Hello,

We make flat-pack furniture and cut about sixty sheets of board a shift. One person loads, cuts and unloads by hand, and the lifting wears them out. We want a CNC router line for nested panel parts, with a lift that holds the stack, a belt that takes the finished parts away and a control console beside it. We would sell the line to sister firms too, about 120 a year.

Sheets are 1220 x 2440 mm, up to 18 mm thick and up to 40 kg. One filling should be at least 20 sheets of 18 mm. We also stack thin compact laminate, so the lift must carry 1500 kg and follow EN 1570. Sheets should load, line up and be held without the operator touching them, and the parts of a whole sheet must fit on the belt while the next sheet is cut.

We need a 9 kW spindle running to 18,000 rpm, and rapid moves of 56 m/min along the line. It must change tools by itself among twelve, each up to 3 kg, in the ISO30 holders to DIN 69871 that we already own.

The space is 9.5 m long and 4 m wide, with 2.2 m of headroom below our ducts. The whole line should stay under 3.2 tonnes. We have 380 V three-phase with 24 kW to spare, air at 6 bar, and three 100 mm extraction hoses that each draw 700 m3/h. The shop is dusty, and forklifts bring the stacks.

Nobody standing at the controls may be struck by the machine.

Regards,
Production manager

The designer's answer:

**1. What the line must withstand**

Three loads size it.
- The stack: 1500 kg, or 14.7 kN.
- The cutter: the spindle's 7.2 N m on a 12 mm bit gives 7.2 / 0.006 = 1200 N.
- An emergency stop from 56.5 m/min (0.94 m/s), with about 600 kg of gantry, head and full magazine (estimated).

**2. Straight through in 9.5 m**

With a moving table, a 2.55 m table needs over 5 m of bed. Add 2.5 m of lift and 2.7 m of belt, and the line passes 10 m. So the table stands still and a gantry moves over it. The gantry also carries three suction cups behind its beam and a pusher bar low in front of it, so one stroke draws the next sheet off the lift and sweeps the finished one out. A separate loader would need its own rails over the stack.

**3. Two grips for each sheet**

The cups lift the sheet 155 mm behind its front edge. A 2900 mm stroke leaves it 309 mm short of the end pins, so they grip again. A single pull would need 3209 mm of travel, with bed, rails and racks longer to match. We accept the second grip.

Two air-driven squarers, 404 N each, then push the sheet against three side pins. Sliding 40 kg at a friction of 0.5 takes 196 N.

**4. Fast travel along a long bed**

A 40 mm ball screw 3.5 m long whips at about 15.1 x 10^7 x 35 / 3500² = 430 rpm. Even with a 40 mm lead it would need 1400 rpm. We use module 2 racks with a servo at each gantry foot.
- Speed: 1500 rpm / 5 x π x 60 mm = 942 mm/s.
- Force: 5.4 N m x 5 x 0.95 / 0.03 m = 855 N per servo, 2185 N at peak. Y has two servos and X has one.
- Stopping: 4370 N / 600 kg = 7.3 m/s², which takes 61 mm. The switches trip 4 mm past the travel and the buffers stand at 70 mm, which leaves 5 mm, or 5 ms of delay. The buffers' size for a longer delay has to be worked out.

The bed's racks hang teeth down, so dust falls out. Size 25 rails lie against milled shoulders.

**5. A beam that carries the head and the tools**

The beam is a 200 x 250 x 8 mm box on columns 1630 mm apart. Under a 150 kg head it sags 1472 x 1630³ / (48 x 210,000 x 62 x 10^6) = 0.01 mm.

A fixed row of twelve tools across either end of the table would stand in the sheets' way. The tools hang instead on a disc at the beam's far end, at a radius of 240 mm, and X travels 2030 mm to reach them. Acetal forks hold the holders by their V grooves.

Z has a 25 x 10 mm ball screw and a servo with a brake. Two air cylinders carry about 450 N of the slide's estimated 530 N.

**6. Holding parts without clamps**

Three 30 mm phenolic laminate panels form a 1300 x 2550 mm table with six valved zones. The user's 12 mm spoilboard covers them all. At 0.3 bar one zone holds 1.176 x 0.336 m² x 30 kPa = 11.9 kN. A 300 x 100 mm part gets 900 N at most.

**7. Lifting the stack**

Corner posts with screws would stand where the forklift comes in, so a hydraulic scissor sits under the deck. At its lowest angle, 5.6°, the rams' lever is 353 mm against a rise of 1742 mm per radian. The payload therefore needs 14.7 x 1742 / 353 = 73 kN. Two 63 mm rams at 160 bar give 100 kN, and the rest lifts up to 560 kg of deck and arms, still to be weighed. The arms are 25 mm S355 plate on 30 mm 42CrMo4 pins in dry-running bushes. Arms and channels pass each other with 30 mm gaps.

**8. Clearing the parts**

The belt has 2665 mm between its drums and is 1280 mm wide, so a whole sheet of parts fits. At 13 m/min it clears 2440 mm in 11 s. Crowned drums keep it in the middle.

**9. Dust, cables and people**

- A brush shoe round the cutter feeds a manifold with two 100 mm outlets. The pusher's hood has the third.
- Three conduits link console and bed. Energy chains serve Y, X and Z.
- The magazine passes the console at about 60 mm. A switching mat between bed and console stops the gantry while anybody stands there.
- The main isolator sits on the console's front, under the screen. On the wall that faces the mat, the fence would shut it in.

**Making, at 120 lines a year**

- Bed, gantry and lift: sawn sections and laser-cut plate, welded. This suits the volume without casting patterns. Seats for rails and racks are faced after welding.
- Covers, ducts and console: sheet steel, cut by laser and bent, with flanges for stiffness.
- Head plates and screw supports: aluminium 6061, sawn or laser-cut plate and milled blocks, with dowels where parts must return to place.
- Pins, rollers, hub and axle: turned. Index gears: hobbed.
- Table panels: routed.
- Conveyor frame: slotted aluminium profile, sawn and drilled.
- Bought: spindle, servos, reducers, rails, racks, ball screw, cylinders, vacuum pump, power pack, valves, drives, belts and chains.

**Order of assembly**

1. Weld, machine, paint and level the bed.
2. Fit pump, pipes, pins, table panels, rails and racks.
3. Set the gantry legs on their blocks, then the drives, pusher and beam.
4. Fit the X plate, Z screw, slide and spindle, then guard and ducts.
5. Hang the magazine.
6. Build the lift from its base up, and the conveyor, whose belt is spliced in place. Screw the conveyor to the bed.
7. Stand the console, lay mat and cables, fit the guard at the screen and the fence, and test the stop circuit.

**Service**

- With the guard off, the spindle comes off to the front on a dowelled plate.
- Slotted motor plates reset the rack mesh.
- Valve bodies come out between union nuts.
- Two pins block the lift's rollers for work under the deck.
- The pusher's lip is set lower as the spoilboard is skimmed.

**Check against the brief**

- Sheet 1220 x 2440 mm: met. The spindle passes the rear edge by only 11 mm, so a cutter over 22 mm can't trim that edge fully.
- Rapid 56 m/min: met, 942 mm/s.
- 9 kW, 18,000 rpm, ISO30: met by the bought spindle.
- Twelve tools: met. Changing with 3 kg tools is to be tested.
- 20 sheets a filling: met, with 404 mm of stack, or 22 sheets.
- Forklift: the deck's bars leave 70 mm for forks under the stack's board; the buyer's forks are to be tried.
- 1500 kg: met on ram force. The welded lift is to be load-tested.
- EN 1570: to be tested, once the strength of arms, pins and welds is worked out.
- Hands-free loading and squaring: to be tested.
- Holding: to be tested for whole sheets, missed for small parts at full torque. They are the weak case: 900 N x 0.5 = 450 N against the cutter's 1200 N, so from the first trial cut their last pass is a light one, its depth still to be found by test.
- Whole sheet on the belt: met.
- Sixty sheets a shift: not shown. The time for loading, cutting and clearing has to be worked out from the buyer's nests.
- Space: met without the fence, 8.61 x 3.61 x 1.94 m, with the head at the near end of its travel. The fence has to fit in the 0.39 m of width left.
- Mass under 3.2 t: to be weighed.
- 380 V: the servos have a transformer; the inverters and motors have to be ordered for it.
- 24 kW: to be tested. Motor ratings add up to 23.1 kW, and losses could exceed the limit if everything ran at full load. From the first trial cut the controller keeps the power pack off while the spindle cuts, so the lift rises before the cut. That leaves 24 - 20.9 = 3.1 kW for losses, and the controller slows the feed if the measured draw is still too high.
- Air and extraction: met for 6 bar, at which the squarers' 404 N exceeds 196 N, and for three 100 mm connections. Whether each draws 700 m3/h through shoe and hood is to be measured.
- Safety at the controls: missed in front of the screen. Somebody there stands off the mat and can put an arm into the way of the magazine, which comes 223 mm past the console's front, so a fixed guard is needed. Beside the console the mat protects only somebody already standing on it, once its stop circuit is proved.

Still open:
- The near side and the floor beyond the mat are open. A fence must come with the line, its gates locked until gantry and spindle stand. It must also close off the mat, as the head's guard comes within 50 mm of the mat's front edge and may hit somebody stepping on.
- Full spindle torque exceeds X's continuous 855 N, so such cuts must be short. The controller's limit on them has to be worked out from the servo's overload curve.
- At the magazine's end the guard has only 25 mm to spare, so a longer buffer is meant to catch the carriage while it brakes. From full speed it must take at least 20 J in 15 mm, which isn't proved: its stiffness has to be worked out, or X slowed there.
- The belt's top, at 776 mm, is low for standing work. The headroom lets the whole line rise by up to 0.26 m; the buyer has yet to name a height.

The model that follows still lacks the guard at the screen and the fence, and we can't release the line until both are in it. The guard's length, height and footing have to be worked out from how far an arm reaches round and over it. The fence's run round belt and lift, the forklift's way in, and the gates with their locks have to be worked out on the buyer's floor plan.

design.py (build123d, millimetres) builds the pieces and their assembly, and ends with product, the parts list, where each made piece names the folder of its shop programs. Part 1 of 7:

FILE: design.py
"""Nesting router for 1220 x 2440 panels, with loading lift, outfeed belt and console.

x runs across the bed, y along the line from the belt to the lift; y = 0 is the table's outfeed edge.
"""
import functools
import itertools
import math
from collections import namedtuple

from build123d import *


Tube = namedtuple("Tube", "w h wall")
Chain = namedtuple("Chain", "width height pitch radius")
ChainRun = namedtuple("ChainRun", "chain fixed moving foot head loop still")
Screws = namedtuple("Screws", "name kind d length seats")

# Standards
PITCH = {3: 0.5, 4: 0.7, 5: 0.8, 6: 1, 8: 1.25, 10: 1.5, 12: 1.75, 20: 2.5}
CLEARANCE = {3: 3.4, 4: 4.5, 5: 5.5, 6: 6.6, 8: 9, 10: 11}
COUNTERBORE = {5: 10, 6: 11, 8: 14, 10: 18}
CAP, BUTTON, GRUB, SEMS = "ISO4762", "ISO7380", "ISO4026", "ISO10644"
WASHER, WASHER_T = {6: 18, 8: 16}, 1.6  # captive washers of the screws that bear on slots or on plastics
HEAD = {CAP: {3: 5.5, 4: 7, 5: 8.5, 6: 10, 8: 13, 10: 16}, BUTTON: {4: 7.6, 5: 9.5, 6: 10.5, 8: 14}}
KEY_SIZE = {3: 2.5, 4: 3, 5: 4, 6: 5, 8: 6, 10: 8}
RAIL_W, RAIL_H, RAIL_PITCH, RAIL_WEB = 23, 22, 60, 13  # HGR25 rail
BLOCK_W, BLOCK_L, BLOCK_H, BLOCK_HOLES, BLOCK_THREAD = 48, 84, 40, 35, 8  # HGH25CA block
RACK, RACK_PITCH, RACK_HOLE, PINION_D = 24, 240, 3, 60  # module 2, 30 teeth
SERVO, SERVO_PILOT, SERVO_CIRCLE, SERVO_SHAFT, SERVO_SHAFT_L = 130, 110, 145, 19, 58  # 130 servo flange
SERVO_L, BRAKE_SERVO_L, SOCKET_OUT, SOCKET_BACK = 132, 175, 83, 55
REDUCER_L, REDUCER_PILOT, REDUCER_CIRCLE, REDUCER_SHAFT, REDUCER_RATIO = 90, 80, 100, 22, 5
GAUGE_D, TAPER_L, TOOL_FLANGE, FLANGE_DROP, TOOL_L = 31.75, 48.4, 50, (3.2, 19.1), 90  # ISO30 holder to DIN 69871
TOOL_GROOVE, GROOVE_ROOT, GROOVE_FLANK, GROOVE_DROP = 44.3, 3.75, 30, 11.1  # its V groove: diameter and width at the root, half angle, place under the gauge line
PROFILE, SLOT, SLOT_DEPTH, CORE = 40, 8.2, 12, 6.8  # 40-series profile, slot 8
DUST_PORT, CONTROL_HOLE, SENSOR_D = 100, 22.5, 12  # dust spigot, 22 mm panel controls, M12 x 1 proximity switch
CLINCH_HOLE, LEAD_GLAND, SMALL_GLAND, LARGE_GLAND, CONDUIT_GLAND = 5.4, 12, 20, 40, 50  # M4 self-clinching nut; metric cable glands
SHEET, THIN, BRACKET_T, VENT, DOWEL_D, PRESS = 2, 1.5, 4, 7, 12, 0.02
SMALL_DOWEL, DOWEL_SLOT, LEAD_IN, SLIP = (6, 16), (9, 10), 0.5, 0.03  # ISO 2338 pin; the length and depth of a slot for it; the chamfer of a seat; the play of a pilot
LINK_WALL, CHAIN_BRACKET = 7, 40  # energy chains
LEAD_PORT, BEAM_PORT, COVER_PORT, CONDUIT_PORT, HAND_HOLE = 11, 24, 36, 48, 90  # holes for cable bushes, and for the hand that feeds the cables
# From full speed the gantry brakes in 60 and the carriage in 36. They pass their limit switches sideways, which trip just beyond the travel, and stand before they reach the rubber buffers.
Y_OVERRUN, X_OVERRUN, TRIP, SWITCH_GAP = 70, 45, 4, 4
LONG_BUFFER = (30, 50)  # at the magazine's end the carriage meets this one while it brakes, and stands before its guard reaches the indexer

# Bed
TOP, TABLE_W, PANEL_L, PANEL_T, PANELS = 780, 1300, 850, 30, 3
GRID, GROOVE_W, GROOVE_DEPTH, ZONE_W, ZONE_L, ZONE_PITCH = 42, 6, 5, 1176, 336, 380
MAIN_W, MAIN_DEPTH, GASKET_H = 20, 18, 7  # four mains give each zone its share of the pump's inlet; the spoilboard squeezes the cord 29%
SPOILBOARD_L, SPOILBOARD_T, SKIM = 2440, 12, 6  # the MDF sheet that the user lays over the zones, against the board stop, and how much of it is skimmed away in its life
BOARD_STOP_H, BOARD_STOP_T, FRONT_PAD_L = 5, 2.5, 700
STOP_TAB_X, STOP_TAB_W, PIN_CLEAR = 250, 60, 2  # two tabs of the board stop keep the spoilboard clear of the end pins
STACK_STOP_X, STACK_STOP_Z, STACK_STOP_T, STACK_GAP = 200, 420, 10, 5  # the stack is set against these; they hold back the second sheet too
SIDE_BEAM, BED_FRONT, BED_BACK, BED_HALF, BED_TOP, CAP_T = Tube(200, 150, 6), -510, 3150, 720, 620, 5
BED_LEG, LEG_Y, LEG_BOTTOM, SOLE_T = Tube(180, 260, 6), (-310, 1195, 2700), 90, 12
TIE, TIE_X, CROSS_TIE_Y = Tube(80, 160, 3), 648, (-388, 1195, 2778)
CROSS_BEAM, CROSS_BEAM_Y = Tube(100, 150, 5), (-400, 425, 1275, 2125, 3095)
BEARER, BEARER_L, CROSS_BEARER = Tube(60, 120, 5), 3130, Tube(60, 100, 3)
PAD_W, PAD_L, PAD_T, PAD_OFFSET, PAD_HOLES, CROSS_PAD_L = 40, 340, 10, 235, 280, 1100
SEAT_W, SEAT_T, SHOULDER, RACK_SEAT_W, RACK_SEAT_T = 40, 11, 4, 25, 10  # seats and pads are faced after welding; each rail lies against a milled shoulder
Y_RAIL_X, Y_RAIL_L, Y_RACK_Z = 688, 3600, 592
PANEL_X, TAB_W, TAB_L, TAB_T, TAB_HOLES = 678, 30, 210, 5, 150
SERVICE_PAD = (190, 70, 8)
TRIM_W, TRIM_H, TRIM_T, SKIRTING_H = 25, 60, 3, 45
INFEED_TOP, INFEED_DROP, TRANSFER_W = 765, 92, 96
STOP_W, STOP_H, STOP_T, STOP_Z, BUFFER_L, Y_SWITCH_Z = 58, 70, 20, 520, 15, 495
BEAM_PORT_Y, PIN_PORT, CONNECTOR_X, CONNECTOR_Z = -250, 70, (-250, -30, 190), 200  # ways for leads and air lines
HEADER_D, HEADER_WALL, HEADER_Z, HEADER_Y, RISER_D, RISER_WALL = 110, 4, 400, (100, 2545), 50, 3
PUMP_X, PUMP_Y, PUMP_PAD_T, PUMP_MOUNT, PUMP_GAP, PUMP_SLEEVE_L = 190, 2800, 10, (50, 25), 10, 60
PIN_D, PIN_LIFT, SIDE_PIN_X, END_PIN_X, END_PIN_Y, PIN_ELBOW = 12, 35, -630, 400, 30, -103
SETTER_X, SETTER_Y, SETTER_STUB = 690, -18, 15
SQUARER_Y, SQUARER_Z, SQUARER_STROKE, SQUARER_BORE, SQUARER_ROD, SQUARER_RODS = (1000, 2030), 704, 40, 25, 14, 36  # two cylinders push the sheet against the side pins
FINGER_X, FINGER_Z, FINGER_W, FINGER_T = (634, 717), (793, 818), 64, 5  # the fingers pass over the spoilboard; a sheet may arrive 14 to the near side or 24 to the far side
OUTFEED_BRACKET = (70, 130, 6)  # reach, height and thickness
Y_CHAIN, Y_CHAIN_X, Y_TRAY_Z, Y_TRAY_W, Y_TRAY_H, Y_TRAY_Y, Y_LOOP = Chain(120, 44, 70, 140), -840, 216, 140, 28, (750, 2900), 2270
STUB, STUB_Y, CHAIN_BOX_L, CHAIN_BOX_H = Tube(40, 40, 5), (880, 1740, 1910, 2450), 240, 85

# Gantry
BEAM_Y, BEAM_Z, BEAM_L, BEAM, BEAM_END_T = 1300, 1115, 2380, Tube(200, 250, 8), 12
Y_TRAVEL = (-1380, 1520)
FOOT_X, FOOT_Y, FOOT_T, Y_BLOCK_Y = (660, 905), (1090, 1520), 16, (1140, 1470)
FACING, FACING_X, HAND_HOLE_Z = 1, 745, 1058  # milled off the feet over the blocks, after welding
COLUMN, COLUMN_X, JOINT_X, JOINT_T, CABLE_HOLE = Tube(150, 200, 6), 815, (700, 925), 18, 70
HANGER_X, HANGER_W, HANGER_Z, HANGER_T, DRIVE_WINDOW = 760, 210, 475, 16, 125
MOTOR_PLATE, MOTOR_SLOTS, MOTOR_COVER_L = (190, 150, 12), (160, 110), 262
TROUGH_L, COVER_LIP, MOTOR_BOX = 80, 44, (144, 120)  # a lid over a trough and a narrower box; the reducer shows in the recess between them
X_RAIL_Z, X_RACK_Y, DIAPHRAGM_X = (1030, 1200), 1352, 1000
X_CHAIN, X_CHAIN_Y, X_TRAY_Z, X_TRAY_X, X_LOOP = Chain(70, 36, 50, 80), 1550, 1136, (120, 1290), 720
PUSHER, PUSHER_Y, PUSHER_Z, PUSHER_L, PUSHER_X, PUSHER_TRAVEL = Tube(60, 40, 3), 1245, 865, 1700, 810, (-8, 42)
BLADE_L, BLADE_H, BLADE_T, LIP_H, LIP_T, CLAMP_T, HOOD_L, HOOD_H = 1230, 60, 4, 42, 5, 3, 860, 45  # the blade passes inside the raised side pins
HOOD_TOP, BOOT, BOOT_DROP, HOOD_OUTLET_AT = 220, (200, 40, 120), 30, (200, 1800)  # a 100 mm hose runs under the beam to a stub for the works' extractor
OUTLET_RISE = 70  # the stub stands above the cup arm, so that the hose clears a sheet on the raised cups
LIP_Z = TOP + SPOILBOARD_T - PUSHER_TRAVEL[0]  # at the end of the stroke the lip skims the spoilboard
ARM = Tube(80, 40, 4)
PUSHER_SLEEVE, CUP_SLEEVE = (13, 24), (21, 32)  # welded through the tubes, for the nuts to clamp on
CUP_X, CUP_Y, CUP_Z, CUP_D, CUP_ARM_Z, CUP_TRAVEL = (-400, 0, 400), 1880, 810, 150, 1040, (-30, 70)

# Head
HEAD_X, X_REACH, X_OFFSET = -45, 1015, 50  # the spindle stands off the middle of the guide blocks, toward the magazine
STRIKER_L, STRIKER_H, STRIKER_T = BEAM_L - 2 * (BUFFER_L + X_OVERRUN + X_REACH), 80, 30
X_PLATE_W, X_PLATE_Z, X_PLATE_T, X_BLOCK_X = 350, (985, 1540), 25, 80
SHELF_Z, SHELF_T, SHELF_BACK, CHEEK_T = 1280, 16, 1715, 6
Z_RAIL_X, Z_RAIL_L, Z_RAIL_Z, RISER_T = 130, 540, 1260, 26
Z_PLATE_W, Z_PLATE_Z, Z_PLATE_T, Z_BLOCK_Z, NUT_Z = 310, (130, 470), 20, (200, 420), 350  # above the nose
NOSE_Z, Z_TRAVEL, LEAD, SCREW_D, JOURNAL = 1042, (-180, 20), 10, 25, 20
BEARING_Z, TAIL_BEARING_Z, SUPPORT_W, MOTOR_BLOCK_H = 1486, 1110, 100, 68
THRUST_SEAT, TAIL_SEAT, NUT_SEAT = 42, 42 - PRESS, 40.1  # for 7004 and 6004 bearings and the ball nut
Z_BUFFER, Z_OVERRUN, NUT_L, NUT_FLANGE = (28, 56), 2, 73, 12
SPINDLE, SPINDLE_BAR, SPINDLE_HOLE_X, SPINDLE_HOLE_Z = 142, (30, 84, 250), 50, (160, 250, 340)
MOUNT_W, MOUNT_T, MOUNT_HOLE_X, MOUNT_HOLE_Z = 208, 16, 90, (150, 365)  # the spindle comes off to the front on this plate, and goes back on two dowels
GUARD_W, GUARD_FRONT, GUARD_Z, GUARD_R, GUARD_RETURN, PANE_T = 610, 600, (1020, 1420), 23, 50, 4
WING_X, WING_T, LEDGE_W = 156, 6, 35  # the plates that carry the guard, and the ledges that brace its sides
WINDOW_Z, FRONT_WINDOW_W, SIDE_WINDOW_Y = (1105, 1392), 510, (675, 1140)
CURTAIN_W, CURTAIN_Z, CURTAIN_STRIP, CURTAIN_HEM, HOSE_DECK_Z, HOSE_DECK_BACK = 540, (795, 1045), 30, 32, 1062, 700
CURTAIN_STEPS, CURTAIN_GAP = (1, 8, 13), 20  # at these slits the curtain's far side steps up, to pass clear over the magazine's roof, its deck and its arm
MANIFOLD_Y, MANIFOLD_Z, SPIGOT_L = (740, 1110), (1672, 1772), 32
HOSE_X, HOSE_Y, HOSE_WALL, BALANCE_X, BALANCE_Y = 112, 795, 3, 110, 900
DUCT_X, DUCT_Y, DUCT_R, OUTLET_Y, DUST_PIPE_L, WELL_D = -85, (1045, 1650), 62, 880, 90, 70
RIB_PITCH, BEND_Z, BEND_R, BEND_FOOT, CUFF_L = 21, 1470, 100, (-88, 58), 27  # the hoses' ribs
BRIDGE_Z, BRIDGE_W, BRIDGE_X, BRIDGE_FOOT = 1215, 126, 255, 42  # carries the two hoses over the shoe's way
NOSE_L, SHOE_Z, SHOE_LID_T, SHOE_LIFT, SHOE_EAR = 145, (5, 63), 6, 80, 56  # the brush shoe lies round the spindle's long nose, and is lifted for a tool change
COLLAR_D, COLLAR_L, BRUSH_L, BRUSH_T, SHOE_TUBE = 150, 16, 80, 4, (94, 320)  # the brush ends 15 over the cutter's tip; the tubes slide in the hoses' spigots
SHOE_RAM, SHOE_BORE, SHOE_ROD, SHOE_RODS, SHOE_PLATE = (62, 25, 158), 20, 10, 28, (90, 23, 10)  # twin-rod cylinder on the spindle's face
Z_CHAIN, Z_CHAIN_X, Z_CHAIN_Z, Z_LOOP = Chain(75, 36, 50, 172), -228, 1385, 1720
BOARD_W, BOARD_L, BOARD_T, BOARD_HOLES = 96, 64, 1.6, (88, 56)
BOARD_PLUGS, BOARD_PLUG_Y, FAN_PLUG = (7, 11.5, 1.5), 22, (-41.5, -14)  # count, pitch and middle of the row of plugs

# Magazine
POCKETS, TOOL_CIRCLE, FORK_Z, FORK_T, FORK_W = 12, 240, 862, 7, 62
DISC_D, DISC_T, HUB_D, HUB_L, HUB_CIRCLE, AXLE_D = 400, 10, 90, 54, 74, 25
FORK_CATCH, FORK_PRELOAD, RIB_CLEAR = 1.5, 0.3, 0.35  # each finger presses with 16 N, and gives way at 95 N
HUB_SEAT, HUB_PILOT, AXLE_PILOT, PILOT_H, INDEXER_PILOT = 52 - PRESS, 60, 20, 4, 60  # seat of a 6205 bearing; pilots for the disc and the wheel, the axle and the indexer
MODULE, WHEEL_TEETH, PINION_TEETH, WHEEL_T, BACKLASH = 2.5, 88, 44, 18, 0.15
WHEEL_RECESS, PINION_HUB, INDEXER_SHAFT, KEYWAY = (96, 10), (32, 34), 16, (5, 10.3)  # for a 5 x 5 key to DIN 6885
MAGAZINE_Z, DECK_T, FORE_ARM_AT, INDEXER_ANGLE, ROOT_DROP = 956, 16, (80, 140), 25, 40
COVER_R, COVER_H, COVER_TURN, COVER_FLAT, COVER_LOBE = 290, 120, -40, 20, 118  # a half-round cover with straight ends, turned toward the operator; its roof has a lobe over the wheel
HOME_R, HOME_ANGLE = 80, 65

# Lift
DECK_Y, BASE_Y, BASE_Z, LIFT_HALF, CHANNEL = (3250, 5750), (3400, 5290), 30, 580, Tube(120, 55, 9)
PIVOT_Y, SCISSOR_HALF, SCISSOR_ANGLE, SCISSOR_RANGE = 5210, 875, 18, (5.6, 22.7)
SCISSOR_T, SCISSOR_DEPTH, SCISSOR_END, FINGER_GAP = 25, 130, 100, 30  # the gap is EN 1570's, between arms and channels that pass each other
PIVOT_D, BUSH_D, BUSH_L, BUSH_FLANGE = 30, 34, 24, 2  # ISO 3547 flanged bush; it runs dry to 140 MPa, and bears 58 at most
TRACK_W, TRACK_DEPTH, TRACK_R, BASE_TRACK_L, DECK_TRACK_L, DECK_CHANNEL_L = 104, 38, 10, 280, 400, 2440  # the rollers' tracks, milled between the flanges at the channels' ends
ROLLER_PLAY, ROLLER_X = 0.4, 533
ROLLER_D = TRACK_W - ROLLER_PLAY
PIVOT_Z = BASE_Z + (CHANNEL.w + ROLLER_PLAY) / 2
PIN_HEAD, KEEPER_R = (54, 6), 22  # a screw through its head keeps a pin from turning in its lugs
LOCK_ANGLE, LOCK_BOSS, LOCK_STROKE, TOP_ANGLE, TOP_SWITCH_RISE = 22, (60, 50), 40, 22.4, 36  # pins block the rollers for work under the deck; a switch ends the rise
PIN_PLAY, END_PLAY, PACK_PLATE_T = 0.1, 0.7, 12
SILL_W, SILL_Y, TORQUE_TUBE, TORQUE_AT, TIE_AT = 160, (3480, 3880, PIVOT_Y), Tube(100, 100, 10), 620, (160, 1590)
RAM_X, RAM_FOOT, RAM_HEAD, RAM_BORE, RAM_BAR, LUG_T, EYE_W = 230, (3900, PIVOT_Z), (730, 95), 63, 160, 20, 40
DECK_BAR, DECK_BAR_Y, DECK_ANGLE, BOARD_SHEET_T = Tube(70, 70, 3), (3310, 3905, 4500, 5095, 5690), (30, 5), 18
TOE_GUARD, TOE_GUARD_Y = (1050, 80), (3800, 5200)
POST_AT, POST, POST_L, MAST, MAST_Z, POST_SOLE, POST_PORT_Z = (-1075, 4280), Tube(50, 50, 4), 560, Tube(40, 40, 3), (380, 770), (200, 12), 45
MAST_SCREW_Z, MAST_PAD = (440, 530), (25, 120, 8)
STATION_Z, STATION, STATION_PAD = 672, (66, 150, 50), (30, 184, 8)  # the lift's own buttons, behind the mast

# Outfeed belt
BELT_HALF, BELT_RAIL_Z, BELT_RAIL_Y, BELT_W, BELT_T = 700, 732, (-2765, -170), 1280, 2
BELT_LEG_Y, BELT_LEG_BOTTOM, LOW_RAIL_Z, MOTOR_TIE_Y, JOIST_Y = (-2550, -1675, -800), 135, 280, -2245, (-2700, -2080, -1490, -1430, -840, -220)
DRUM_D, DRUM_WALL, DRUM_L, DRUM_Y, DRUM_PLATE = 83, 3, 1310, (-2795, -130), (280, 70, 20)
DRUM_CROWN, CROWN_L = 0.4, 320  # each drum tapers toward both ends, which keeps the belt in the middle
PLATE_SCREW_AT, TAKE_UP, JACK_L = (130, 165), (-5, 35), 70  # the tail drum takes up 1.4% of the belt
EYE_Y, EYE_Z, EYE_HOLE = -2635, 778, 8  # the eye looks through the edge strip, 2.5 over the belt
EDGE_STRIP, APRON_W, APRON_SIDE, APRON_SAG, APRON_LIP = (20, 16), 1438, 70, 200, 50  # the lip closes the nip to 3
PULLEY_D, PULLEY_X, PULLEY_W, BELT_MOTOR_AT, DRIVE_GUARD_R = 100, 730, 46, (-2440, 408), 60
KEY_W, KEY_H, KEY_L, KEY_DEPTH, KEY_Z = 8, 7, 32, 4, 8  # DIN 6885 key of the pulleys
DRUM_SHAFT, DRUM_NECK, DRUM_BEARING, PULLEY_HUB = 25, 32, (52, 15), 46
DRUM_SEAT, DRUM_JOURNAL = DRUM_BEARING[0] - PRESS, DRUM_SHAFT + PRESS / 2  # M7 and k5 for a 6205 bearing
BUTTON_BOX, BUTTON_BOX_Y = (160, 430, 275), -2185

# Console
CONSOLE_X, CONSOLE_Y, CONSOLE_Z = (1665, 2325), (-480, 630), (60, 1400)  # the magazine passes the door at 60
MAT_X, MAT_Y, MAT_T = (760, 1660), (-830, 860), 12  # a switching mat stops the gantry while anybody stands between bed and console
SCREEN, SCREEN_AT, CONTROLS_Z, KEYBOARD_Z = (540, 315), (CONSOLE_X[0] + 345, 1225), 870, 715
DOOR_Y, DOOR_Z = (CONSOLE_Y[0] + 25, CONSOLE_Y[0] + 545), (110, 1375)
DOOR_GAP, DOOR_LAP, DOOR_SEAL, DOOR_RIB, HINGE = 4, 25, (15, 5.5), (20, 3, 1100), (12, 40, 7)  # the hinge: diameter, half its height, and its axis from the wall
LEAD_X, LEAD_Z = (CONSOLE_X[0] + 575, CONSOLE_X[0] + 625), 650
FILTER, FILTER_HOLE, FILTER_Z, TRANSFORMER = 250, 223, (300, 1200), (300, 200, 260)
SERVO_DRIVE, SPINDLE_INVERTER, BELT_INVERTER, CONTROLLER, UNIT_EAR = (60, 170, 180), (160, 250, 185), (72, 145, 140), (260, 160, 70), 14  # wide, high and deep

UP, DOWN, FAR, NEAR, BACK, FRONT = (Vector(v) for v in ((0, 0, 1), (0, 0, -1), (1, 0, 0), (-1, 0, 0), (0, 1, 0), (0, -1, 0)))
SIDES, CUT = (-1, 1), Mode.SUBTRACT


# ---------------------------------------------------------------- Places and features
def lay(x, y, z, way=UP, across=None):
    """A place whose z axis points along way."""
    return Location(Plane((x, y, z), x_dir=across or (BACK if abs(way.X) > 0.9 else FAR), z_dir=way))


def spots(xs, ys, zs, way=UP):
    return [lay(*p, way) for p in itertools.product(*(v if isinstance(v, (list, tuple)) else [v] for v in (xs, ys, zs)))]


def either_side(x, ys, zs):
    """Places on both sides of the line, facing outward."""
    return spots(-x, ys, zs, NEAR) + spots(x, ys, zs, FAR)


def pair(span, middle=0):
    return [middle - span / 2, middle + span / 2]


def row(count, pitch, middle=0):
    return [middle + (k - (count - 1) / 2) * pitch for k in range(count)]


def ring(d, count, z, way=UP, start=45):
    return [Rot(0, 0, start + k * 360 / count) * lay(d / 2, 0, z, way) for k in range(count)]


def on(frames, places):
    return [frame * at for frame in frames for at in places]


def middle(span):
    return sum(span) / 2


def length(span):
    return span[1] - span[0]


def piece(make):
    """Builds a piece once and gives it its name."""

    @functools.cache
    @functools.wraps(make)
    def named():
        part = make()
        part.label = make.__name__[5:].replace("_", " ").capitalize()
        return part

    return named


def slab(x, y, z, mode=Mode.ADD):
    """A block over three spans; a plain number is a size about the origin."""
    spans = [sorted(v) if isinstance(v, (list, tuple)) else pair(v) for v in (x, y, z)]
    with Locations(tuple(map(middle, spans))):
        Box(*map(length, spans), mode=mode)


def disc(d, z0, z1, at=(Location(),), mode=Mode.ADD):
    with Locations(*[place * Pos(0, 0, (z0 + z1) / 2) for place in at]):
        Cylinder(d / 2, abs(z1 - z0), mode=mode)


def bore(d, z0, z1, at=(Location(),)):
    disc(d, z0, z1, at, CUT)


def outline(points, radii=(), plane=Plane.XY):
    """A polygon; radii maps the numbers of its corners to their radii."""
    with BuildSketch(plane) as sketch:
        area = sum(a[0] * b[1] - b[0] * a[1] for a, b in zip(points, points[1:] + points[:1]))
        Polygon(*(points if area > 0 else points[::-1]), align=None)
        for k, radius in dict(radii).items():
            fillet(sketch.vertices().sort_by_distance(points[k])[0], radius)
    return sketch.sketch


def rounded(w, h, radius, at=(0, 0), plane=Plane.XY):
    with BuildSketch(plane) as sketch:
        with Locations(at):
            RectangleRounded(w, h, radius)
    return sketch.sketch


def octagon(size, corner, z=0):
    with BuildSketch(Plane.XY.offset(z)) as sketch:
        Rectangle(size, size)
        chamfer(sketch.vertices(), corner)
    return sketch.sketch


def slots(places, long, wide, turn=0, plane=Plane.XY):
    with BuildSketch(plane) as sketch:
        with Locations(*places):
            SlotOverall(long, wide, rotation=turn)
    return sketch.sketch


def turned(*points, mode=Mode.ADD):
    """Revolves (diameter, z) points about z."""
    revolve(outline([(d / 2, z) for d, z in points], plane=Plane.XZ), Axis.Z, mode=mode)


def box_section(tube, long):
    extrude(rounded(tube.w, tube.h, 2 * tube.wall), long)
    extrude(rounded(tube.w - 2 * tube.wall, tube.h - 2 * tube.wall, tube.wall), long, mode=CUT)


def pipe(d, wall, long):
    disc(d, 0, long)
    bore(d - 2 * wall, 0, long)


def bent(line, t, radius=None, plane=Plane.XY):
    """The section of a sheet whose middle follows line; bends have an inner radius of one thickness unless given."""
    ways = [(Vector(b) - Vector(a)).normalized() for a, b in zip(line, line[1:])]
    lefts, rights, radii = [], [], {}
    for k, point in enumerate(line):
        before, after = ways[max(k - 1, 0)], ways[min(k, len(ways) - 1)]
        shift = UP.cross(before + after) * (t / 2 / (1 + before.dot(after)))
        lefts.append(tuple(Vector(point) + shift)[:2])
        rights.append(tuple(Vector(point) - shift)[:2])
        if 0 < k < len(ways):
            to_left = before.cross(after).Z > 0
            radii[k], radii[2 * len(line) - 1 - k] = (radius or t) + t * (not to_left), (radius or t) + t * to_left
    return outline(lefts + rights[::-1], radii, plane)


def pan(w, long, t, near=0, far=0, front=0, back=0):
    """A sheet on z = 0, w by long outside, with flanges of these heights turned up and its corners relieved."""
    x = (-w / 2 + 2 * t * bool(near), w / 2 - 2 * t * bool(far))
    y = (-long / 2 + 2 * t * bool(front), long / 2 - 2 * t * bool(back))
    for size, first, last, plane, span in ((w, near, far, Plane.XZ.offset(-y[1]), y), (long, front, back, Plane.YZ.offset(x[0]), x)):
        if first or last:
            start = [((t - size) / 2, first), ((t - size) / 2, t / 2)] if first else [(-size / 2, t / 2)]
            end = [((size - t) / 2, t / 2), ((size - t) / 2, last)] if last else [(size / 2, t / 2)]
            extrude(bent(start + end, t, plane=plane), length(span), dir=plane.z_dir)


def seen(at, places):
    """Places of the machine, as the piece that lies at `at` sees them."""
    return [at.inverse() * place for place in places]


def clearance(at, *sets, sunk=0):
    """Clearance holes for sets of screws, counterbored if sunk gives room above the heads' seats."""
    for screws in sets:
        bore(CLEARANCE[screws.d], -screws.length, 0.5, seen(at, screws.seats))
        if sunk:
            bore(WASHER[screws.d] + 2 if screws.kind == SEMS else COUNTERBORE[screws.d], 0, sunk, seen(at, screws.seats))


def tapped(at, *sets, past=12):
    """Threads that run through the wall that the screws enter."""
    for screws in sets:
        bore(screws.d, -screws.length - past, 0, seen(at, screws.seats))


def tapped_blind(at, *sets):
    """Threads two pitches deeper than the screws reach, drilled three more."""
    for screws in sets:
        pitch, places = PITCH[screws.d], seen(at, screws.seats)
        thread, core = screws.length + 2 * pitch, round(screws.d - pitch + 0.01, 1)
        bore(screws.d, -thread, 0, places)
        bore(core, -thread - 3 * pitch, 0, places)
        with Locations(*[place * Pos(0, 0, -thread - 3 * pitch) * Rot(180, 0, 0) for place in places]):
            Cone(core / 2, 0, 0.3 * core, align=(Align.CENTER, Align.CENTER, Align.MIN), mode=CUT)


def clinched(at, *sets):
    """Holes for the self-clinching nuts that give these screws their thread in a sheet."""
    for screws in sets:
        bore(CLINCH_HOLE, -screws.length, 0, seen(at, screws.seats))


def lead_in(d, z, way=UP, at=(0, 0)):
    """The chamfer at the mouth of a seat that opens toward way."""
    with Locations(lay(*at, z, -way)):
        Cone(d / 2 + LEAD_IN, d / 2, LEAD_IN, align=(Align.CENTER, Align.CENTER, Align.MIN), mode=CUT)


def dowelled(at, *sets):
    """Blind reamed holes for small dowels, whose middles lie in the joint."""
    d, deep = SMALL_DOWEL[0], SMALL_DOWEL[1] / 2 + 2
    for places in sets:
        bore(d, -deep, deep, seen(at, places))
        with Locations(*on(seen(at, places), [lay(0, 0, deep), lay(0, 0, -deep, DOWN)])):
            Cone(d / 2, 0, 0.3 * d, align=(Align.CENTER, Align.CENTER, Align.MIN), mode=CUT)


def dowelled_with_slot(at, dowels):
    """For each pair of dowels, a reamed hole for the first and a slot along x for the second, so that their distance may scatter."""
    long, deep = DOWEL_SLOT
    dowelled(at, dowels[::2])
    for x, y, z in (place.position for place in seen(at, dowels[1::2])):
        extrude(slots([(x, y)], long, SMALL_DOWEL[0], plane=Plane.XY.offset(z - deep)), 2 * deep, mode=CUT)


def rail_seat(long, high):
    """A strip with a shoulder for its rail's datum edge."""
    slab(SEAT_W, long, (0, high))
    slab((-SEAT_W / 2, -RAIL_W / 2), long, (0, high + SHOULDER))


def gear_outline(teeth):
    """Involute teeth at 20 degrees, one tooth on +x."""
    pitch_r = MODULE * teeth / 2
    base, tip, root = pitch_r * math.cos(math.radians(20)), pitch_r + MODULE, pitch_r - 1.25 * MODULE
    involute = lambda r: math.tan(a := math.acos(min(base / r, 1))) - a
    half = lambda r: (math.pi * MODULE / 2 - BACKLASH) / (2 * pitch_r) + involute(pitch_r) - involute(r)
    at = lambda k, r, side: (r * math.cos(a := 2 * math.pi * k / teeth + side * half(r)), r * math.sin(a))
    low, edges = max(base, root), []
    for k in range(teeth):
        for side in SIDES:
            edges.append(Edge.make_three_point_arc(at(k, low, side), at(k, (2 * low + tip) / 3, side), at(k, tip, side)))
            if low > root:
                edges.append(Edge.make_line(at(k, root, side), at(k, low, side)))
        edges += [Edge.make_line(at(k, tip, -1), at(k, tip, 1)), Edge.make_line(at(k, root, 1), at(k + 1, root, -1))]
    return Face(Wire(edges))


# ---------------------------------------------------------------- Standard parts
def hexagon(across, z=0):
    with BuildSketch(Plane.XY.offset(z)) as sketch:
        RegularPolygon(across / 2, 6, major_radius=False)
    return sketch.sketch


@functools.cache
def standard_screw(kind, d, long):
    with BuildPart() as part:
        shank = [(0, -long), (d, -long), (d, 0)]
        if kind == GRUB:
            top, key = 0, d / 2
            turned(*shank, (0, 0))
        elif kind == SEMS:
            top, key, head, t = d + WASHER_T, KEY_SIZE[d], HEAD[CAP][d], WASHER_T
            turned((0, t - long), (d, t - long), (d, 0), (WASHER[d], 0), (WASHER[d], t), (head, t), (head, top), (0, top))
        elif kind == CAP:
            top, key, head = d, KEY_SIZE[d], HEAD[kind][d]
            turned(*shank, (head, 0), (head, d), (0, d))
        else:
            top, key, head = 0.55 * d, 0.6 * d, HEAD[kind][d]
            turned(*shank, (head, 0), (head, 0.2 * d), (d, top), (0, top))
        extrude(hexagon(key, top), -0.4 * d, mode=CUT)
    return part.part


def screwed(screws):
    """The copies of a set of screws, each on its seat."""
    screw = standard_screw(screws.kind, screws.d, screws.length)
    screw.label = screws.name
    return [seat * screw for seat in screws.seats]


def hex_nut(d, across, high):
    with BuildPart() as part:
        extrude(hexagon(across), high)
        bore(d, 0, high)
    return part.part


def nylon_nut(d, across, high):
    with BuildPart() as part:
        extrude(hexagon(across), 0.75 * high)
        disc(0.9 * across, 0, high)
        bore(d, 0, high)
    return part.part


def bearing_ring(inside, outside, wide):
    with BuildPart() as part:
        disc(outside, 0, wide)
        bore(inside, 0, wide)
    return part.part


def rail_holes(long):
    return row(int(long // RAIL_PITCH), RAIL_PITCH)


def rail_screws(name, rails, long, screw):
    return Screws(name, CAP, 6, screw, on(rails, spots(0, rail_holes(long), RAIL_WEB)))


def block_screws(name, blocks, grip, screw):
    return Screws(name, CAP, 6, screw, on(blocks, spots(pair(BLOCK_HOLES), pair(BLOCK_HOLES), BLOCK_H + grip)))


def rail_section(play, at):
    right = [(RAIL_W / 2, 0), (RAIL_W / 2, 7), (8.5, 10), (8.5, 13), (RAIL_W / 2, 16), (RAIL_W / 2, 20), (9.5, RAIL_H)]
    right = [(x + play, z + play * (z > 16)) for x, z in right]
    return outline(right + [(-x, z) for x, z in right[::-1]], plane=Plane.XZ.offset(at))


def guide_rail(long):
    with BuildPart() as part:
        extrude(rail_section(0, -long / 2), long, dir=FRONT)
        bore(7, 0, RAIL_H, spots(0, rail_holes(long), 0))
        bore(11, RAIL_WEB, RAIL_H, spots(0, rail_holes(long), 0))
    return part.part


def guide_block():
    with BuildPart() as part:
        slab(BLOCK_W, 58, (5.5, BLOCK_H))
        slab(BLOCK_W - 2, BLOCK_L, (5.5, BLOCK_H - 1))
        extrude(rail_section(0.05, -BLOCK_L), 2 * BLOCK_L, dir=FRONT, mode=CUT)
        bore(6, BLOCK_H - BLOCK_THREAD, BLOCK_H, spots(pair(BLOCK_HOLES), pair(BLOCK_HOLES), 0))
    return part.part


def rack_holes(long):
    return row(int(long // RACK_PITCH) + 1, RACK_PITCH - 4)


def rack(long):
    """Along y, on z = 0, with the pitch line on +x."""
    with BuildPart() as part:
        slab((-RACK / 2, RACK / 2 - 2), long, (0, RACK))
        bore(7, 0, RACK, spots(-RACK_HOLE, rack_holes(long), 0))
        bore(11, 17, RACK, spots(-RACK_HOLE, rack_holes(long), 0))
    return part.part


def rack_screws(name, racks, long):
    return Screws(name, CAP, 6, 25, on(racks, spots(-RACK_HOLE, rack_holes(long), 17)))


def chain_screws(name, chain, ends):
    return Screws(name, CAP, 6, 16, on(ends, spots(pair(chain.width - 34), -chain.height / 2 + 4, 20, BACK)))


def behind(screws, grip):
    """The places of nuts, so far under the heads."""
    return on(screws.seats, [lay(0, 0, -grip, DOWN)])


def chain_end(chain, links):
    """The end bracket of an energy chain and the links next to it that never roll; along z, its floor toward -y."""
    w, h, long = chain.width, chain.height, CHAIN_BRACKET + links * chain.pitch
    with BuildPart() as part:
        slab(w, (-h / 2, 4 - h / 2), (0, CHAIN_BRACKET))
        bore(CLEARANCE[6], -h, 0, spots(pair(w - 34), 0, CHAIN_BRACKET / 2, BACK))
        with Locations(*spots(pair(w - LINK_WALL), 0, long / 2)):
            Box(LINK_WALL, h - 6, long)
        if links:
            centres = row(links, chain.pitch, middle((CHAIN_BRACKET, long)))
            with Locations(*spots(pair(w - LINK_WALL), 0, centres)):
                Box(LINK_WALL, h, chain.pitch - 3)
            with Locations(*spots(0, pair(h - 4), centres)):
                Box(w, 4, chain.pitch / 2)
    return part.part


def levelling_foot(d, pad, high):
    with BuildPart() as part:
        turned((0, 0), (pad, 0), (pad, 7), (0.4 * pad, 20), (0.35 * pad, 30), (d, 30), (d, high), (0, high))
    return part.part


def cable_bush(hole, wall):
    """Snaps into a hole, with a barb behind the wall."""
    inside = hole - 3
    with BuildPart() as part:
        turned((inside, -wall - 3), (hole - 1, -wall - 3), (hole + 0.8, -wall), (hole, -wall), (hole, 0), (hole + 5, 0), (hole + 5, 1.5), (inside, 1.5))
    return part.part


def cable_gland(d):
    with BuildPart() as part:
        turned((0, -6 - d / 5), (d, -6 - d / 5), (d, 0), (1.15 * d, 0), (1.15 * d, 12 + 0.6 * d), (0.9 * d, 12 + 0.8 * d), (0, 12 + 0.8 * d))
        extrude(hexagon(1.2 * d), 5)
        bore(d - 7, -d, 2 * d)
    return part.part


def worm_clip(d):
    with BuildPart() as part:
        pipe(d + 2, 1, 12)
        slab(18, (-d / 2 - 9, -d / 2 - 0.5), (0, 12))
    return part.part


@piece
def make_air_bush():
    return cable_bush(CONDUIT_PORT, BEARER.wall)


@piece
def make_post_bush():
    return cable_bush(LEAD_PORT, POST.wall)


@piece
def make_beam_bush():
    return cable_bush(BEAM_PORT, SIDE_BEAM.wall)


@piece
def make_conduit_bush():
    return cable_bush(CONDUIT_PORT, SHEET)


@piece
def make_cover_bush():
    return cable_bush(COVER_PORT, SHEET)


@piece
def make_foot_bush():
    return cable_bush(CABLE_HOLE, FOOT_T)


@piece
def make_back_bush():
    return cable_bush(CABLE_HOLE, BEAM.wall)


@piece
def make_beam_plug():
    hole, wall = HAND_HOLE, BEAM.wall
    with BuildPart() as part:
        turned((0, 0), (hole - 4, 0), (hole - 4, -wall - 3), (hole - 1, -wall - 3), (hole + 0.8, -wall), (hole, -wall), (hole, 0), (hole + 6, 0), (hole + 5, 2), (0, 2))
    return part.part


@piece
def make_lead_gland():
    return cable_gland(LEAD_GLAND)


@piece
def make_lead_gland_nut():
    return hex_nut(LEAD_GLAND, 17, 5)


@piece
def make_small_gland():
    return cable_gland(SMALL_GLAND)


@piece
def make_small_gland_nut():
    return hex_nut(SMALL_GLAND, 26, 6)


@piece
def make_large_gland():
    return cable_gland(LARGE_GLAND)


@piece
def make_large_gland_nut():
    return hex_nut(LARGE_GLAND, 50, 7)


@piece
def make_conduit_gland():
    return cable_gland(CONDUIT_GLAND)


@piece
def make_conduit_gland_nut():
    return hex_nut(CONDUIT_GLAND, 60, 8)


@piece
def make_small_dowel():
    d, long = SMALL_DOWEL
    with BuildPart() as part:
        turned((0, 0), (d - 1.2, 0), (d, 0.6), (d, long - 0.6), (d - 1.2, long), (0, long))
    return part.part


@piece
def make_clinch_nut():
    with BuildPart() as part:
        turned((4, -0.9), (CLINCH_HOLE, -0.9), (CLINCH_HOLE, 0), (7.9, 0), (7.9, 2), (4, 2))
    return part.part


def proximity_switch():
    with BuildPart() as part:
        turned((0, 0), (10, 0), (10, 2), (SENSOR_D, 2), (SENSOR_D, 45), (8, 47), (8, 55), (0, 55))
    return part.part


@piece
def make_limit_switch():
    return proximity_switch()


@piece
def make_home_switch():
    return proximity_switch()


@piece
def make_switch_nut():
    return hex_nut(SENSOR_D, 18, 6)


@piece
def make_buffer():
    with BuildPart() as part:
        turned((0, -10), (8, -10), (8, 0), (25, 0), (25, 10), (20, BUFFER_L), (0, BUFFER_L))
    return part.part


@piece
def make_long_buffer():
    d, long = LONG_BUFFER
    with BuildPart() as part:
        turned((0, -10), (8, -10), (8, 0), (d, 0), (d, long - 2), (d - 4, long), (0, long))
    return part.part


# ---------------------------------------------------------------- Bed
BED_L, BED_MIDDLE = BED_BACK - BED_FRONT, (BED_BACK + BED_FRONT) / 2
BED_INSIDE, LEG_TOP, TIE_TOP = BED_HALF - SIDE_BEAM.w, BED_TOP - SIDE_BEAM.h, LEG_BOTTOM + TIE.h
SIDE_BEAM_X, LEG_X, BEARER_X = BED_HALF - SIDE_BEAM.w / 2, BED_INSIDE + BED_LEG.w / 2, (TABLE_W - BEARER.w) / 2
BAY_L, BAY_Y = LEG_Y[1] - LEG_Y[0] - BED_LEG.h, [middle(LEG_Y[:2]), middle(LEG_Y[1:])]
TABLE_L, TABLE_Z, BEARER_TOP = PANELS * PANEL_L, TOP - PANEL_T, BED_TOP + BEARER.h
PANEL_Y, SPOILBOARD_FRONT = row(PANELS, PANEL_L, TABLE_L / 2), END_PIN_Y + PIN_D / 2 + PIN_CLEAR
PANEL_ZONES = pair(ZONE_PITCH, SPOILBOARD_FRONT + (SPOILBOARD_L - TABLE_L) / 2)  # the six zones lie centred under the spoilboard
ZONE_Y = [y + zone for y in PANEL_Y for zone in PANEL_ZONES]
Y_RAIL_Z = BED_TOP + SEAT_T

SIDE_BEAMS = [lay(s * SIDE_BEAM_X, BED_FRONT, BED_TOP - SIDE_BEAM.h / 2, BACK, s * FAR) for s in SIDES]
BEAM_CAPS = spots(pair(2 * SIDE_BEAM_X), BED_FRONT, BED_TOP - SIDE_BEAM.h / 2, FRONT) + spots(pair(2 * SIDE_BEAM_X), BED_BACK, BED_TOP - SIDE_BEAM.h / 2, BACK)
BED_LEGS = spots(pair(2 * LEG_X), LEG_Y, LEG_BOTTOM)
LEG_SOLES = on(BED_LEGS, [Pos(0, 0, -SOLE_T)])
BED_FEET = spots(pair(2 * LEG_X), LEG_Y, 0)
BED_FOOT_NUTS = on(LEG_SOLES, [Pos(0, 0, -18)])
SIDE_TIES = spots(pair(2 * TIE_X), [y - BAY_L / 2 for y in BAY_Y], TIE_TOP - TIE.h / 2, BACK)
CROSS_TIES = spots(-BED_INSIDE, CROSS_TIE_Y, TIE_TOP - TIE.h / 2, FAR)
CROSS_BEAMS = spots(-BED_INSIDE, CROSS_BEAM_Y, BED_TOP - CROSS_BEAM.h / 2, FAR)
NEAR_BEARER, FAR_BEARER = spots(pair(2 * BEARER_X), 0, BEARER_TOP - BEARER.h / 2, BACK)
BEAM_BUSHES = on(SIDE_BEAMS, spots(-SIDE_BEAM.w / 2, 0, BEAM_PORT_Y - BED_FRONT, NEAR))
AIR_BUSHES = spots(BEARER.w - TABLE_W / 2, [y + PIN_PORT for y in PANEL_Y], 660, FAR)
FRONT_BEARER, FRONT_PAD = lay(BEARER.w - TABLE_W / 2, BEARER.w / 2, BEARER_TOP - BEARER.h / 2, FAR), lay(0, BEARER.w / 2, BEARER_TOP)
CROSS_BEARER_Y = [*row(5, PANEL_L / 2, TABLE_L / 2), TABLE_L - BEARER.w / 2]
CROSS_BEARERS, CROSS_PADS = spots(BEARER.w - TABLE_W / 2, CROSS_BEARER_Y, BEARER_TOP - CROSS_BEARER.h / 2, FAR), spots(0, CROSS_BEARER_Y, BEARER_TOP)
TABLE_PADS = spots(pair(2 * BEARER_X), [y + s * PAD_OFFSET for y in PANEL_Y for s in SIDES], BEARER_TOP)
(FRONT_PANEL, *TABLE_PANELS), ZONE_GASKETS = spots(0, PANEL_Y, TABLE_Z), spots(0, ZONE_Y, TOP - GROOVE_DEPTH)
Y_RAIL_SEATS = spots(pair(2 * Y_RAIL_X), pair(Y_RAIL_L / 2, BED_MIDDLE), BED_TOP)
Y_RAILS = spots(pair(2 * Y_RAIL_X), BED_MIDDLE, Y_RAIL_Z)
Y_RACKS = [lay(s * (BED_HALF + RACK_SEAT_T), BED_MIDDLE, Y_RACK_Z, s * FAR, DOWN) for s in SIDES]
Y_RACK_SEATS = on(Y_RACKS, [lay(-RACK_HOLE, s * Y_RAIL_L / 4, -RACK_SEAT_T, UP, s * FAR) for s in SIDES])
SIDE_PANELS = either_side(PANEL_X, BAY_Y, (TIE_TOP + LEG_TOP) / 2)
END_PANEL = lay(0, CROSS_TIE_Y[0] - 30, (TIE_TOP + LEG_TOP) / 2, FRONT)
TABS = on(SIDE_PANELS, spots(pair(BAY_L - TAB_W), 0, -TAB_T)) + on([END_PANEL], spots(pair(2 * BED_INSIDE - TAB_W), 0, -TAB_T))
TRIMS = [lay(s * TABLE_W / 2, TABLE_L / 2 - s * TABLE_L / 2, TOP - 2, s * BACK, s * FAR) for s in SIDES]
SKIRTINGS = either_side(TABLE_W / 2, BED_MIDDLE, BED_TOP + 2 + SKIRTING_H / 2)
INFEED_Y = (TABLE_L + 5, BED_BACK - 5)
INFEED_COVER = lay(0, middle(INFEED_Y), INFEED_TOP, DOWN, NEAR)
BALL_UNITS = spots(row(4, 280), pair(300, middle(INFEED_Y)), INFEED_TOP)
BALL_NUTS = on(BALL_UNITS, [lay(0, 0, -SHEET, DOWN)])
BOARD_STOP, TRANSFER_PLATE = lay(0, 0, TOP, FRONT), lay(0, -BOARD_STOP_T - TRANSFER_W / 2, TOP - 1, DOWN, NEAR)
STACK_STOPS = spots([x - STACK_STOP_T / 2 for x in pair(2 * STACK_STOP_X)], CROSS_BEAM_Y[-1] + CROSS_BEAM.w / 2, 0, FAR)
OUTFEED_BRACKETS = spots(pair(2 * BELT_HALF - PROFILE), BED_FRONT - CAP_T, BELT_RAIL_Z - PROFILE)  # they fix the outfeed's rails to the bed, over the way of the gantry's feet
COVER_REACH = (FOOT_Y[0] - SHEET + Y_TRAVEL[0], FOOT_Y[0] + HANGER_W + SHEET + Y_TRAVEL[1])  # of the motor covers, which meet the switches and the buffers
STOP_FACES = [y + s * (Y_OVERRUN + BUFFER_L) for y, s in zip(COVER_REACH, SIDES)]
Y_STOPS = [lay(s * (BED_HALF + STOP_W / 2), y - way.Y * STOP_T * (s * way.Y < 0), STOP_Z, -s * BACK, s * FAR) for s in SIDES for y, way in zip(STOP_FACES, (BACK, FRONT))]
Y_BUFFERS = [lay(s * (HANGER_X + 3), y, STOP_Z - 18, way) for s in SIDES for y, way in zip(STOP_FACES, (BACK, FRONT))]
Y_SWITCHES = [lay(s * (HANGER_X - SWITCH_GAP), y + end * (TRIP + SENSOR_D / 2), Y_SWITCH_Z, -s * FAR) for s in SIDES for y, end in zip(COVER_REACH, SIDES)]
Y_SWITCH_NUTS = on(Y_SWITCHES, [lay(0, 0, HANGER_X - SWITCH_GAP - BED_HALF, DOWN)])
HEADER = lay(0, HEADER_Y[0], HEADER_Z, BACK)
PIPE_CLIPS = spots(0, CROSS_BEAM_Y[1:4], HEADER_Z)
ZONE_VALVES = spots(0, ZONE_Y, HEADER_Z)
RISER_Z = (HEADER_Z + 160, TOP - MAIN_DEPTH)
RISERS = spots(0, ZONE_Y, RISER_Z[0])
PUMP_PAD = lay(PUMP_X, PUMP_Y, TIE_TOP)
PUMP, PUMP_SLEEVE = lay(0, PUMP_Y, TIE_TOP + PUMP_PAD_T + PUMP_MOUNT[1]), lay(0, HEADER_Y[1] + (PUMP_GAP - PUMP_SLEEVE_L) / 2, HEADER_Z, BACK)
SLEEVE_CLIPS = on([PUMP_SLEEVE], spots(0, 0, (6, PUMP_SLEEVE_L - 18)))
PUMP_MOUNTS = on([PUMP], spots((110, 360), pair(330), -PUMP_MOUNT[1]))

PIN_CYLINDERS = spots(SIDE_PIN_X, PANEL_Y, BEARER_TOP) + [lay(x, END_PIN_Y, BEARER_TOP, UP, BACK) for x in pair(2 * END_PIN_X)]
SQUARERS = spots(TABLE_W / 2 - BEARER.w, SQUARER_Y, SQUARER_Z, FAR)
SQUARER_REACH = FINGER_X[1] - SQUARERS[0].position.X
FINGERS = on(SQUARERS, [Pos(0, 0, SQUARER_REACH)])
SETTER_BRACKET, TOOL_SETTER = lay(SETTER_X, SETTER_Y, BEARER_TOP), lay(SETTER_X, SETTER_Y, BEARER_TOP, UP, BACK)  # beside the way of the sheets
STUB_L = -Y_CHAIN_X + Y_TRAY_W / 4 - TIE_X - TIE.w / 2
TRAY_STUBS = spots(-TIE_X - TIE.w / 2, STUB_Y, Y_TRAY_Z - SHEET - STUB.h / 2, NEAR)
Y_TRAY_L = length(Y_TRAY_Y) / 2
Y_TRAY, Y_TRAY_TAIL = spots(Y_CHAIN_X, pair(Y_TRAY_L, middle(Y_TRAY_Y)), Y_TRAY_Z - SHEET)  # two lengths, butted
CHAIN_BOX = lay(Y_CHAIN_X, Y_TRAY_Y[0] + CHAIN_BOX_L / 2 - 2 * SHEET, Y_TRAY_Z + CHAIN_BOX_H, DOWN, NEAR)
Y_CHAIN_FOOT = lay(Y_CHAIN_X, Y_TRAY_Y[0] + CHAIN_BOX_L - 50, Y_TRAY_Z + Y_CHAIN.height / 2, BACK, NEAR)
Y_CHAIN_LINKS = 8
CONDUIT_BUSHES = on([CHAIN_BOX], spots(pair(62), -CHAIN_BOX_L / 2, 45, FRONT))
SERVICE_PADS = [*spots(CONNECTOR_X, CROSS_TIE_Y[0] + TIE.w / 2, CONNECTOR_Z, BACK), lay(TIE_X + TIE.w / 2, 150, 170, FAR)]
*CONNECTORS, AIR_UNIT = on(SERVICE_PADS, [Pos(0, 0, SERVICE_PAD[2])])  # for the servos and the spindle; the signals; the pumps

Y_RAIL_SCREWS = rail_screws("Y rail screw", Y_RAILS, Y_RAIL_L, 20)
Y_RACK_SCREWS = rack_screws("Y rack screw", Y_RACKS, Y_RAIL_L)
TABLE_SCREWS = Screws("Table screw", SEMS, 8, 20, on(TABLE_PADS, spots(0, pair(PAD_HOLES), PAD_T + 9)))
PANEL_SCREWS = Screws("Panel screw", BUTTON, 5, 8, on(TABS, spots(0, pair(TAB_HOLES), TAB_T + THIN)))
TRIM_SCREWS = Screws("Trim screw", BUTTON, 5, 10, either_side(TABLE_W / 2 + TRIM_T, row(5, 600, TABLE_L / 2)[:2] + row(5, 600, TABLE_L / 2)[3:], 726))
SKIRTING_SCREWS = Screws("Skirting screw", BUTTON, 5, 10, either_side(TABLE_W / 2 + TRIM_T, row(4, 820, BED_MIDDLE), BED_TOP + 2 + SKIRTING_H / 2))
INFEED_SCREWS = Screws("Infeed screw", BUTTON, 5, 10, either_side(TABLE_W / 2 + SHEET, pair(460, middle(INFEED_Y)), 705))
TRANSFER_SCREWS = Screws("Transfer screw", BUTTON, 5, 12, spots(row(3, 250), -BOARD_STOP_T - SHEET, 715, FRONT))
CLIP_SCREWS = Screws("Pipe clip screw", CAP, 5, 12, on(PIPE_CLIPS, spots(pair(140), 0, LEG_TOP - HEADER_Z - 5, DOWN)))
PUMP_SCREWS = Screws("Pump screw", CAP, 10, 20, on(PUMP_MOUNTS, [Pos(0, 0, PUMP_MOUNT[1] + 10)]))
SQUARER_SCREWS = Screws("Squarer screw", CAP, 6, 16, on(SQUARERS, spots(pair(94), 0, -8, DOWN)))
FINGER_SCREWS = Screws("Finger screw", BUTTON, 8, 16, on(FINGERS, spots(pair(SQUARER_RODS), 0, FINGER_T)))
BRACKET_SCREWS = Screws("Outfeed bracket screw", CAP, 6, 16, on(OUTFEED_BRACKETS, [lay(0, -45, -OUTFEED_BRACKET[2], DOWN, BACK)]))
PIN_SCREWS = Screws("Pin screw", BUTTON, 4, 10, on([*PIN_CYLINDERS, TOOL_SETTER], spots(0, pair(48), 5)))
TRAY_SCREWS = Screws("Tray screw", BUTTON, 5, 8, spots(pair(50, Y_CHAIN_X), STUB_Y, Y_TRAY_Z))
CHAIN_BOX_SCREWS = Screws("Chain box screw", BUTTON, 4, 6, on([CHAIN_BOX], either_side(Y_TRAY_W / 2 + SHEET, pair(160), CHAIN_BOX_H - 16)))
Y_FOOT_SCREWS = chain_screws("Y chain screw", Y_CHAIN, [Y_CHAIN_FOOT])
SERVICE_SCREWS = Screws("Service screw", CAP, 5, 12, on([*CONNECTORS, AIR_UNIT], spots(pair(130), pair(50), 6)))


def cut_tube(tube, long):
    with BuildPart() as part:
        box_section(tube, long)
    return part.part


@piece
def make_side_beam():
    with BuildPart() as part:
        box_section(SIDE_BEAM, BED_L)
        for at in SIDE_BEAMS:  # one piece serves both sides: the rack seat covers the upper holes
            bore(SENSOR_D, 0, 50, seen(at, Y_SWITCHES))
        bore(BEAM_PORT, -SIDE_BEAM.wall, 0, seen(SIDE_BEAMS[0], BEAM_BUSHES))
    return part.part


@piece
def make_beam_cap():
    with BuildPart() as part:
        extrude(rounded(SIDE_BEAM.w - 4, SIDE_BEAM.h - 4, 10), CAP_T)
        bore(VENT, 0, CAP_T)
    return part.part


@piece
def make_bed_leg():
    return cut_tube(BED_LEG, LEG_TOP - LEG_BOTTOM)


@piece
def make_leg_sole():
    with BuildPart() as part:
        extrude(rounded(BED_LEG.w - 4, BED_LEG.h - 4, 10), SOLE_T)
        bore(20, 0, SOLE_T)
    return part.part


@piece
def make_bed_foot():
    return levelling_foot(20, 100, 120)


@piece
def make_bed_foot_nut():
    return hex_nut(20, 30, 18)


@piece
def make_side_tie():
    return cut_tube(TIE, BAY_L)


@piece
def make_cross_tie():
    return cut_tube(TIE, 2 * BED_INSIDE)


@piece
def make_cross_beam():
    with BuildPart() as part:
        box_section(CROSS_BEAM, 2 * BED_INSIDE)
        tapped(CROSS_BEAMS[1], CLIP_SCREWS)
    return part.part


def long_bearer(at):
    with BuildPart() as part:
        box_section(BEARER, BEARER_L)
        tapped(at, TRIM_SCREWS, SKIRTING_SCREWS, INFEED_SCREWS, PIN_SCREWS, SQUARER_SCREWS)
        bore(25, -12, 1, seen(at, PIN_CYLINDERS))
        bore(CONDUIT_PORT, -6, 5, seen(at, AIR_BUSHES))
        bore(SQUARER_ROD + 2, 0, BEARER.w, seen(at, on(SQUARERS, spots(pair(SQUARER_RODS), 0, 0))))
    return part.part


@piece
def make_near_bearer():
    return long_bearer(NEAR_BEARER)


@piece
def make_far_bearer():
    return long_bearer(FAR_BEARER)


@piece
def make_cross_bearer():
    return cut_tube(CROSS_BEARER, TABLE_W - 2 * BEARER.w)


@piece
def make_front_bearer():
    with BuildPart() as part:
        box_section(BEARER, TABLE_W - 2 * BEARER.w)
        tapped(FRONT_BEARER, TRANSFER_SCREWS, PIN_SCREWS)
        bore(25, -BEARER.h, 1, seen(FRONT_BEARER, PIN_CYLINDERS[3:]))
    return part.part


@piece
def make_front_pad():
    with BuildPart() as part:
        slab(FRONT_PAD_L, PAD_W, (0, PAD_T))
    return part.part


@piece
def make_cross_pad():
    with BuildPart() as part:
        slab(CROSS_PAD_L, PAD_W, (0, PAD_T))
    return part.part


@piece
def make_table_pad():
    with BuildPart() as part:
        slab(PAD_W, PAD_L, (0, PAD_T))
        tapped(TABLE_PADS[0], TABLE_SCREWS)
    return part.part


def vacuum_panel(at):
    with BuildPart() as part:
        slab(TABLE_W, PANEL_L, (0, PANEL_T))
        bore(PIN_D + 2, 0, 2 * PANEL_T, seen(at, PIN_CYLINDERS))
        clearance(at, TABLE_SCREWS, sunk=PANEL_T)
        bore(RISER_D + 0.2, 0, PANEL_T, spots(0, PANEL_ZONES, 0))
        islands = [Pos(x, y) * Wire.make_rect(GRID - GROOVE_W, GRID - GROOVE_W) for x in row(ZONE_W // GRID, GRID) for y in row(ZONE_L // GRID, GRID)]
        grooves = Face(rounded(ZONE_W + GROOVE_W, ZONE_L + GROOVE_W, GROOVE_W / 2).wire(), islands)
        extrude([Pos(0, y, PANEL_T) * grooves for y in PANEL_ZONES], GROOVE_DEPTH, dir=DOWN, mode=CUT, clean=False)
        for span, turn in ((ZONE_W, 0), (ZONE_L, 90)):
            extrude(slots([(0, y) for y in PANEL_ZONES], span - 2 * GRID + MAIN_W, MAIN_W, turn, Plane.XY.offset(PANEL_T)), -MAIN_DEPTH, mode=CUT, clean=False)
    return part.part


@piece
def make_front_table_panel():
    return vacuum_panel(FRONT_PANEL)


@piece
def make_table_panel():
    return vacuum_panel(TABLE_PANELS[0])


@piece
def make_zone_gasket():
    with BuildPart() as part:
        extrude(rounded(ZONE_W + GROOVE_W, ZONE_L + GROOVE_W, GROOVE_W / 2), GASKET_H)
        slab(ZONE_W - GROOVE_W, ZONE_L - GROOVE_W, (0, GASKET_H), CUT)
    return part.part


@piece
def make_y_rail_seat():
    with BuildPart() as part:
        rail_seat(Y_RAIL_L / 2, SEAT_T)
        tapped(Y_RAIL_SEATS[0], Y_RAIL_SCREWS)
    return part.part


@piece
def make_y_rack_seat():
    with BuildPart() as part:
        slab(RACK_SEAT_W, Y_RAIL_L / 2, (0, RACK_SEAT_T))
        tapped(Y_RACK_SEATS[0], Y_RACK_SCREWS)
    return part.part


@piece
def make_y_rail():
    return guide_rail(Y_RAIL_L)


@piece
def make_y_rack():
    return rack(Y_RAIL_L)


@piece
def make_panel_tab():
    with BuildPart() as part:
        slab(TAB_W, TAB_L, (0, TAB_T))
        tapped(TABS[0], PANEL_SCREWS)
    return part.part


def bed_panel(at, long):
    with BuildPart() as part:
        extrude(rounded(long - 4, LEG_TOP - TIE_TOP - 4, 3), THIN)
        clearance(at, PANEL_SCREWS)
    return part.part


@piece
def make_side_panel():
    return bed_panel(SIDE_PANELS[0], BAY_L)


@piece
def make_end_panel():
    return bed_panel(END_PANEL, 2 * BED_INSIDE)


@piece
def make_table_trim():
    with BuildPart() as part:
        slab((0, TRIM_W), (0, TRIM_T), (0, TABLE_L))
        slab((0, TRIM_T), (0, TRIM_H), (0, TABLE_L))
        clearance(TRIMS[0], TRIM_SCREWS)
    return part.part


@piece
def make_skirting():
    with BuildPart() as part:
        slab(Y_RAIL_L, SKIRTING_H, (0, TRIM_T))
        clearance(SKIRTINGS[1], SKIRTING_SCREWS)
    return part.part


@piece
def make_infeed_cover():
    with BuildPart() as part:
        pan(TABLE_W + 2 * SHEET, length(INFEED_Y), SHEET, *[INFEED_DROP] * 4)
        for s in SIDES:
            slab((s * (TABLE_W / 2 - BEARER.w - 5), s * TABLE_W), pair(2 * SHEET + 2, -length(INFEED_Y) / 2), (INFEED_TOP - BEARER_TOP - 3, INFEED_DROP), CUT)  # over the bearers
        clearance(INFEED_COVER, INFEED_SCREWS)
        bore(CLEARANCE[8], -5, 1, seen(INFEED_COVER, BALL_UNITS))
    return part.part
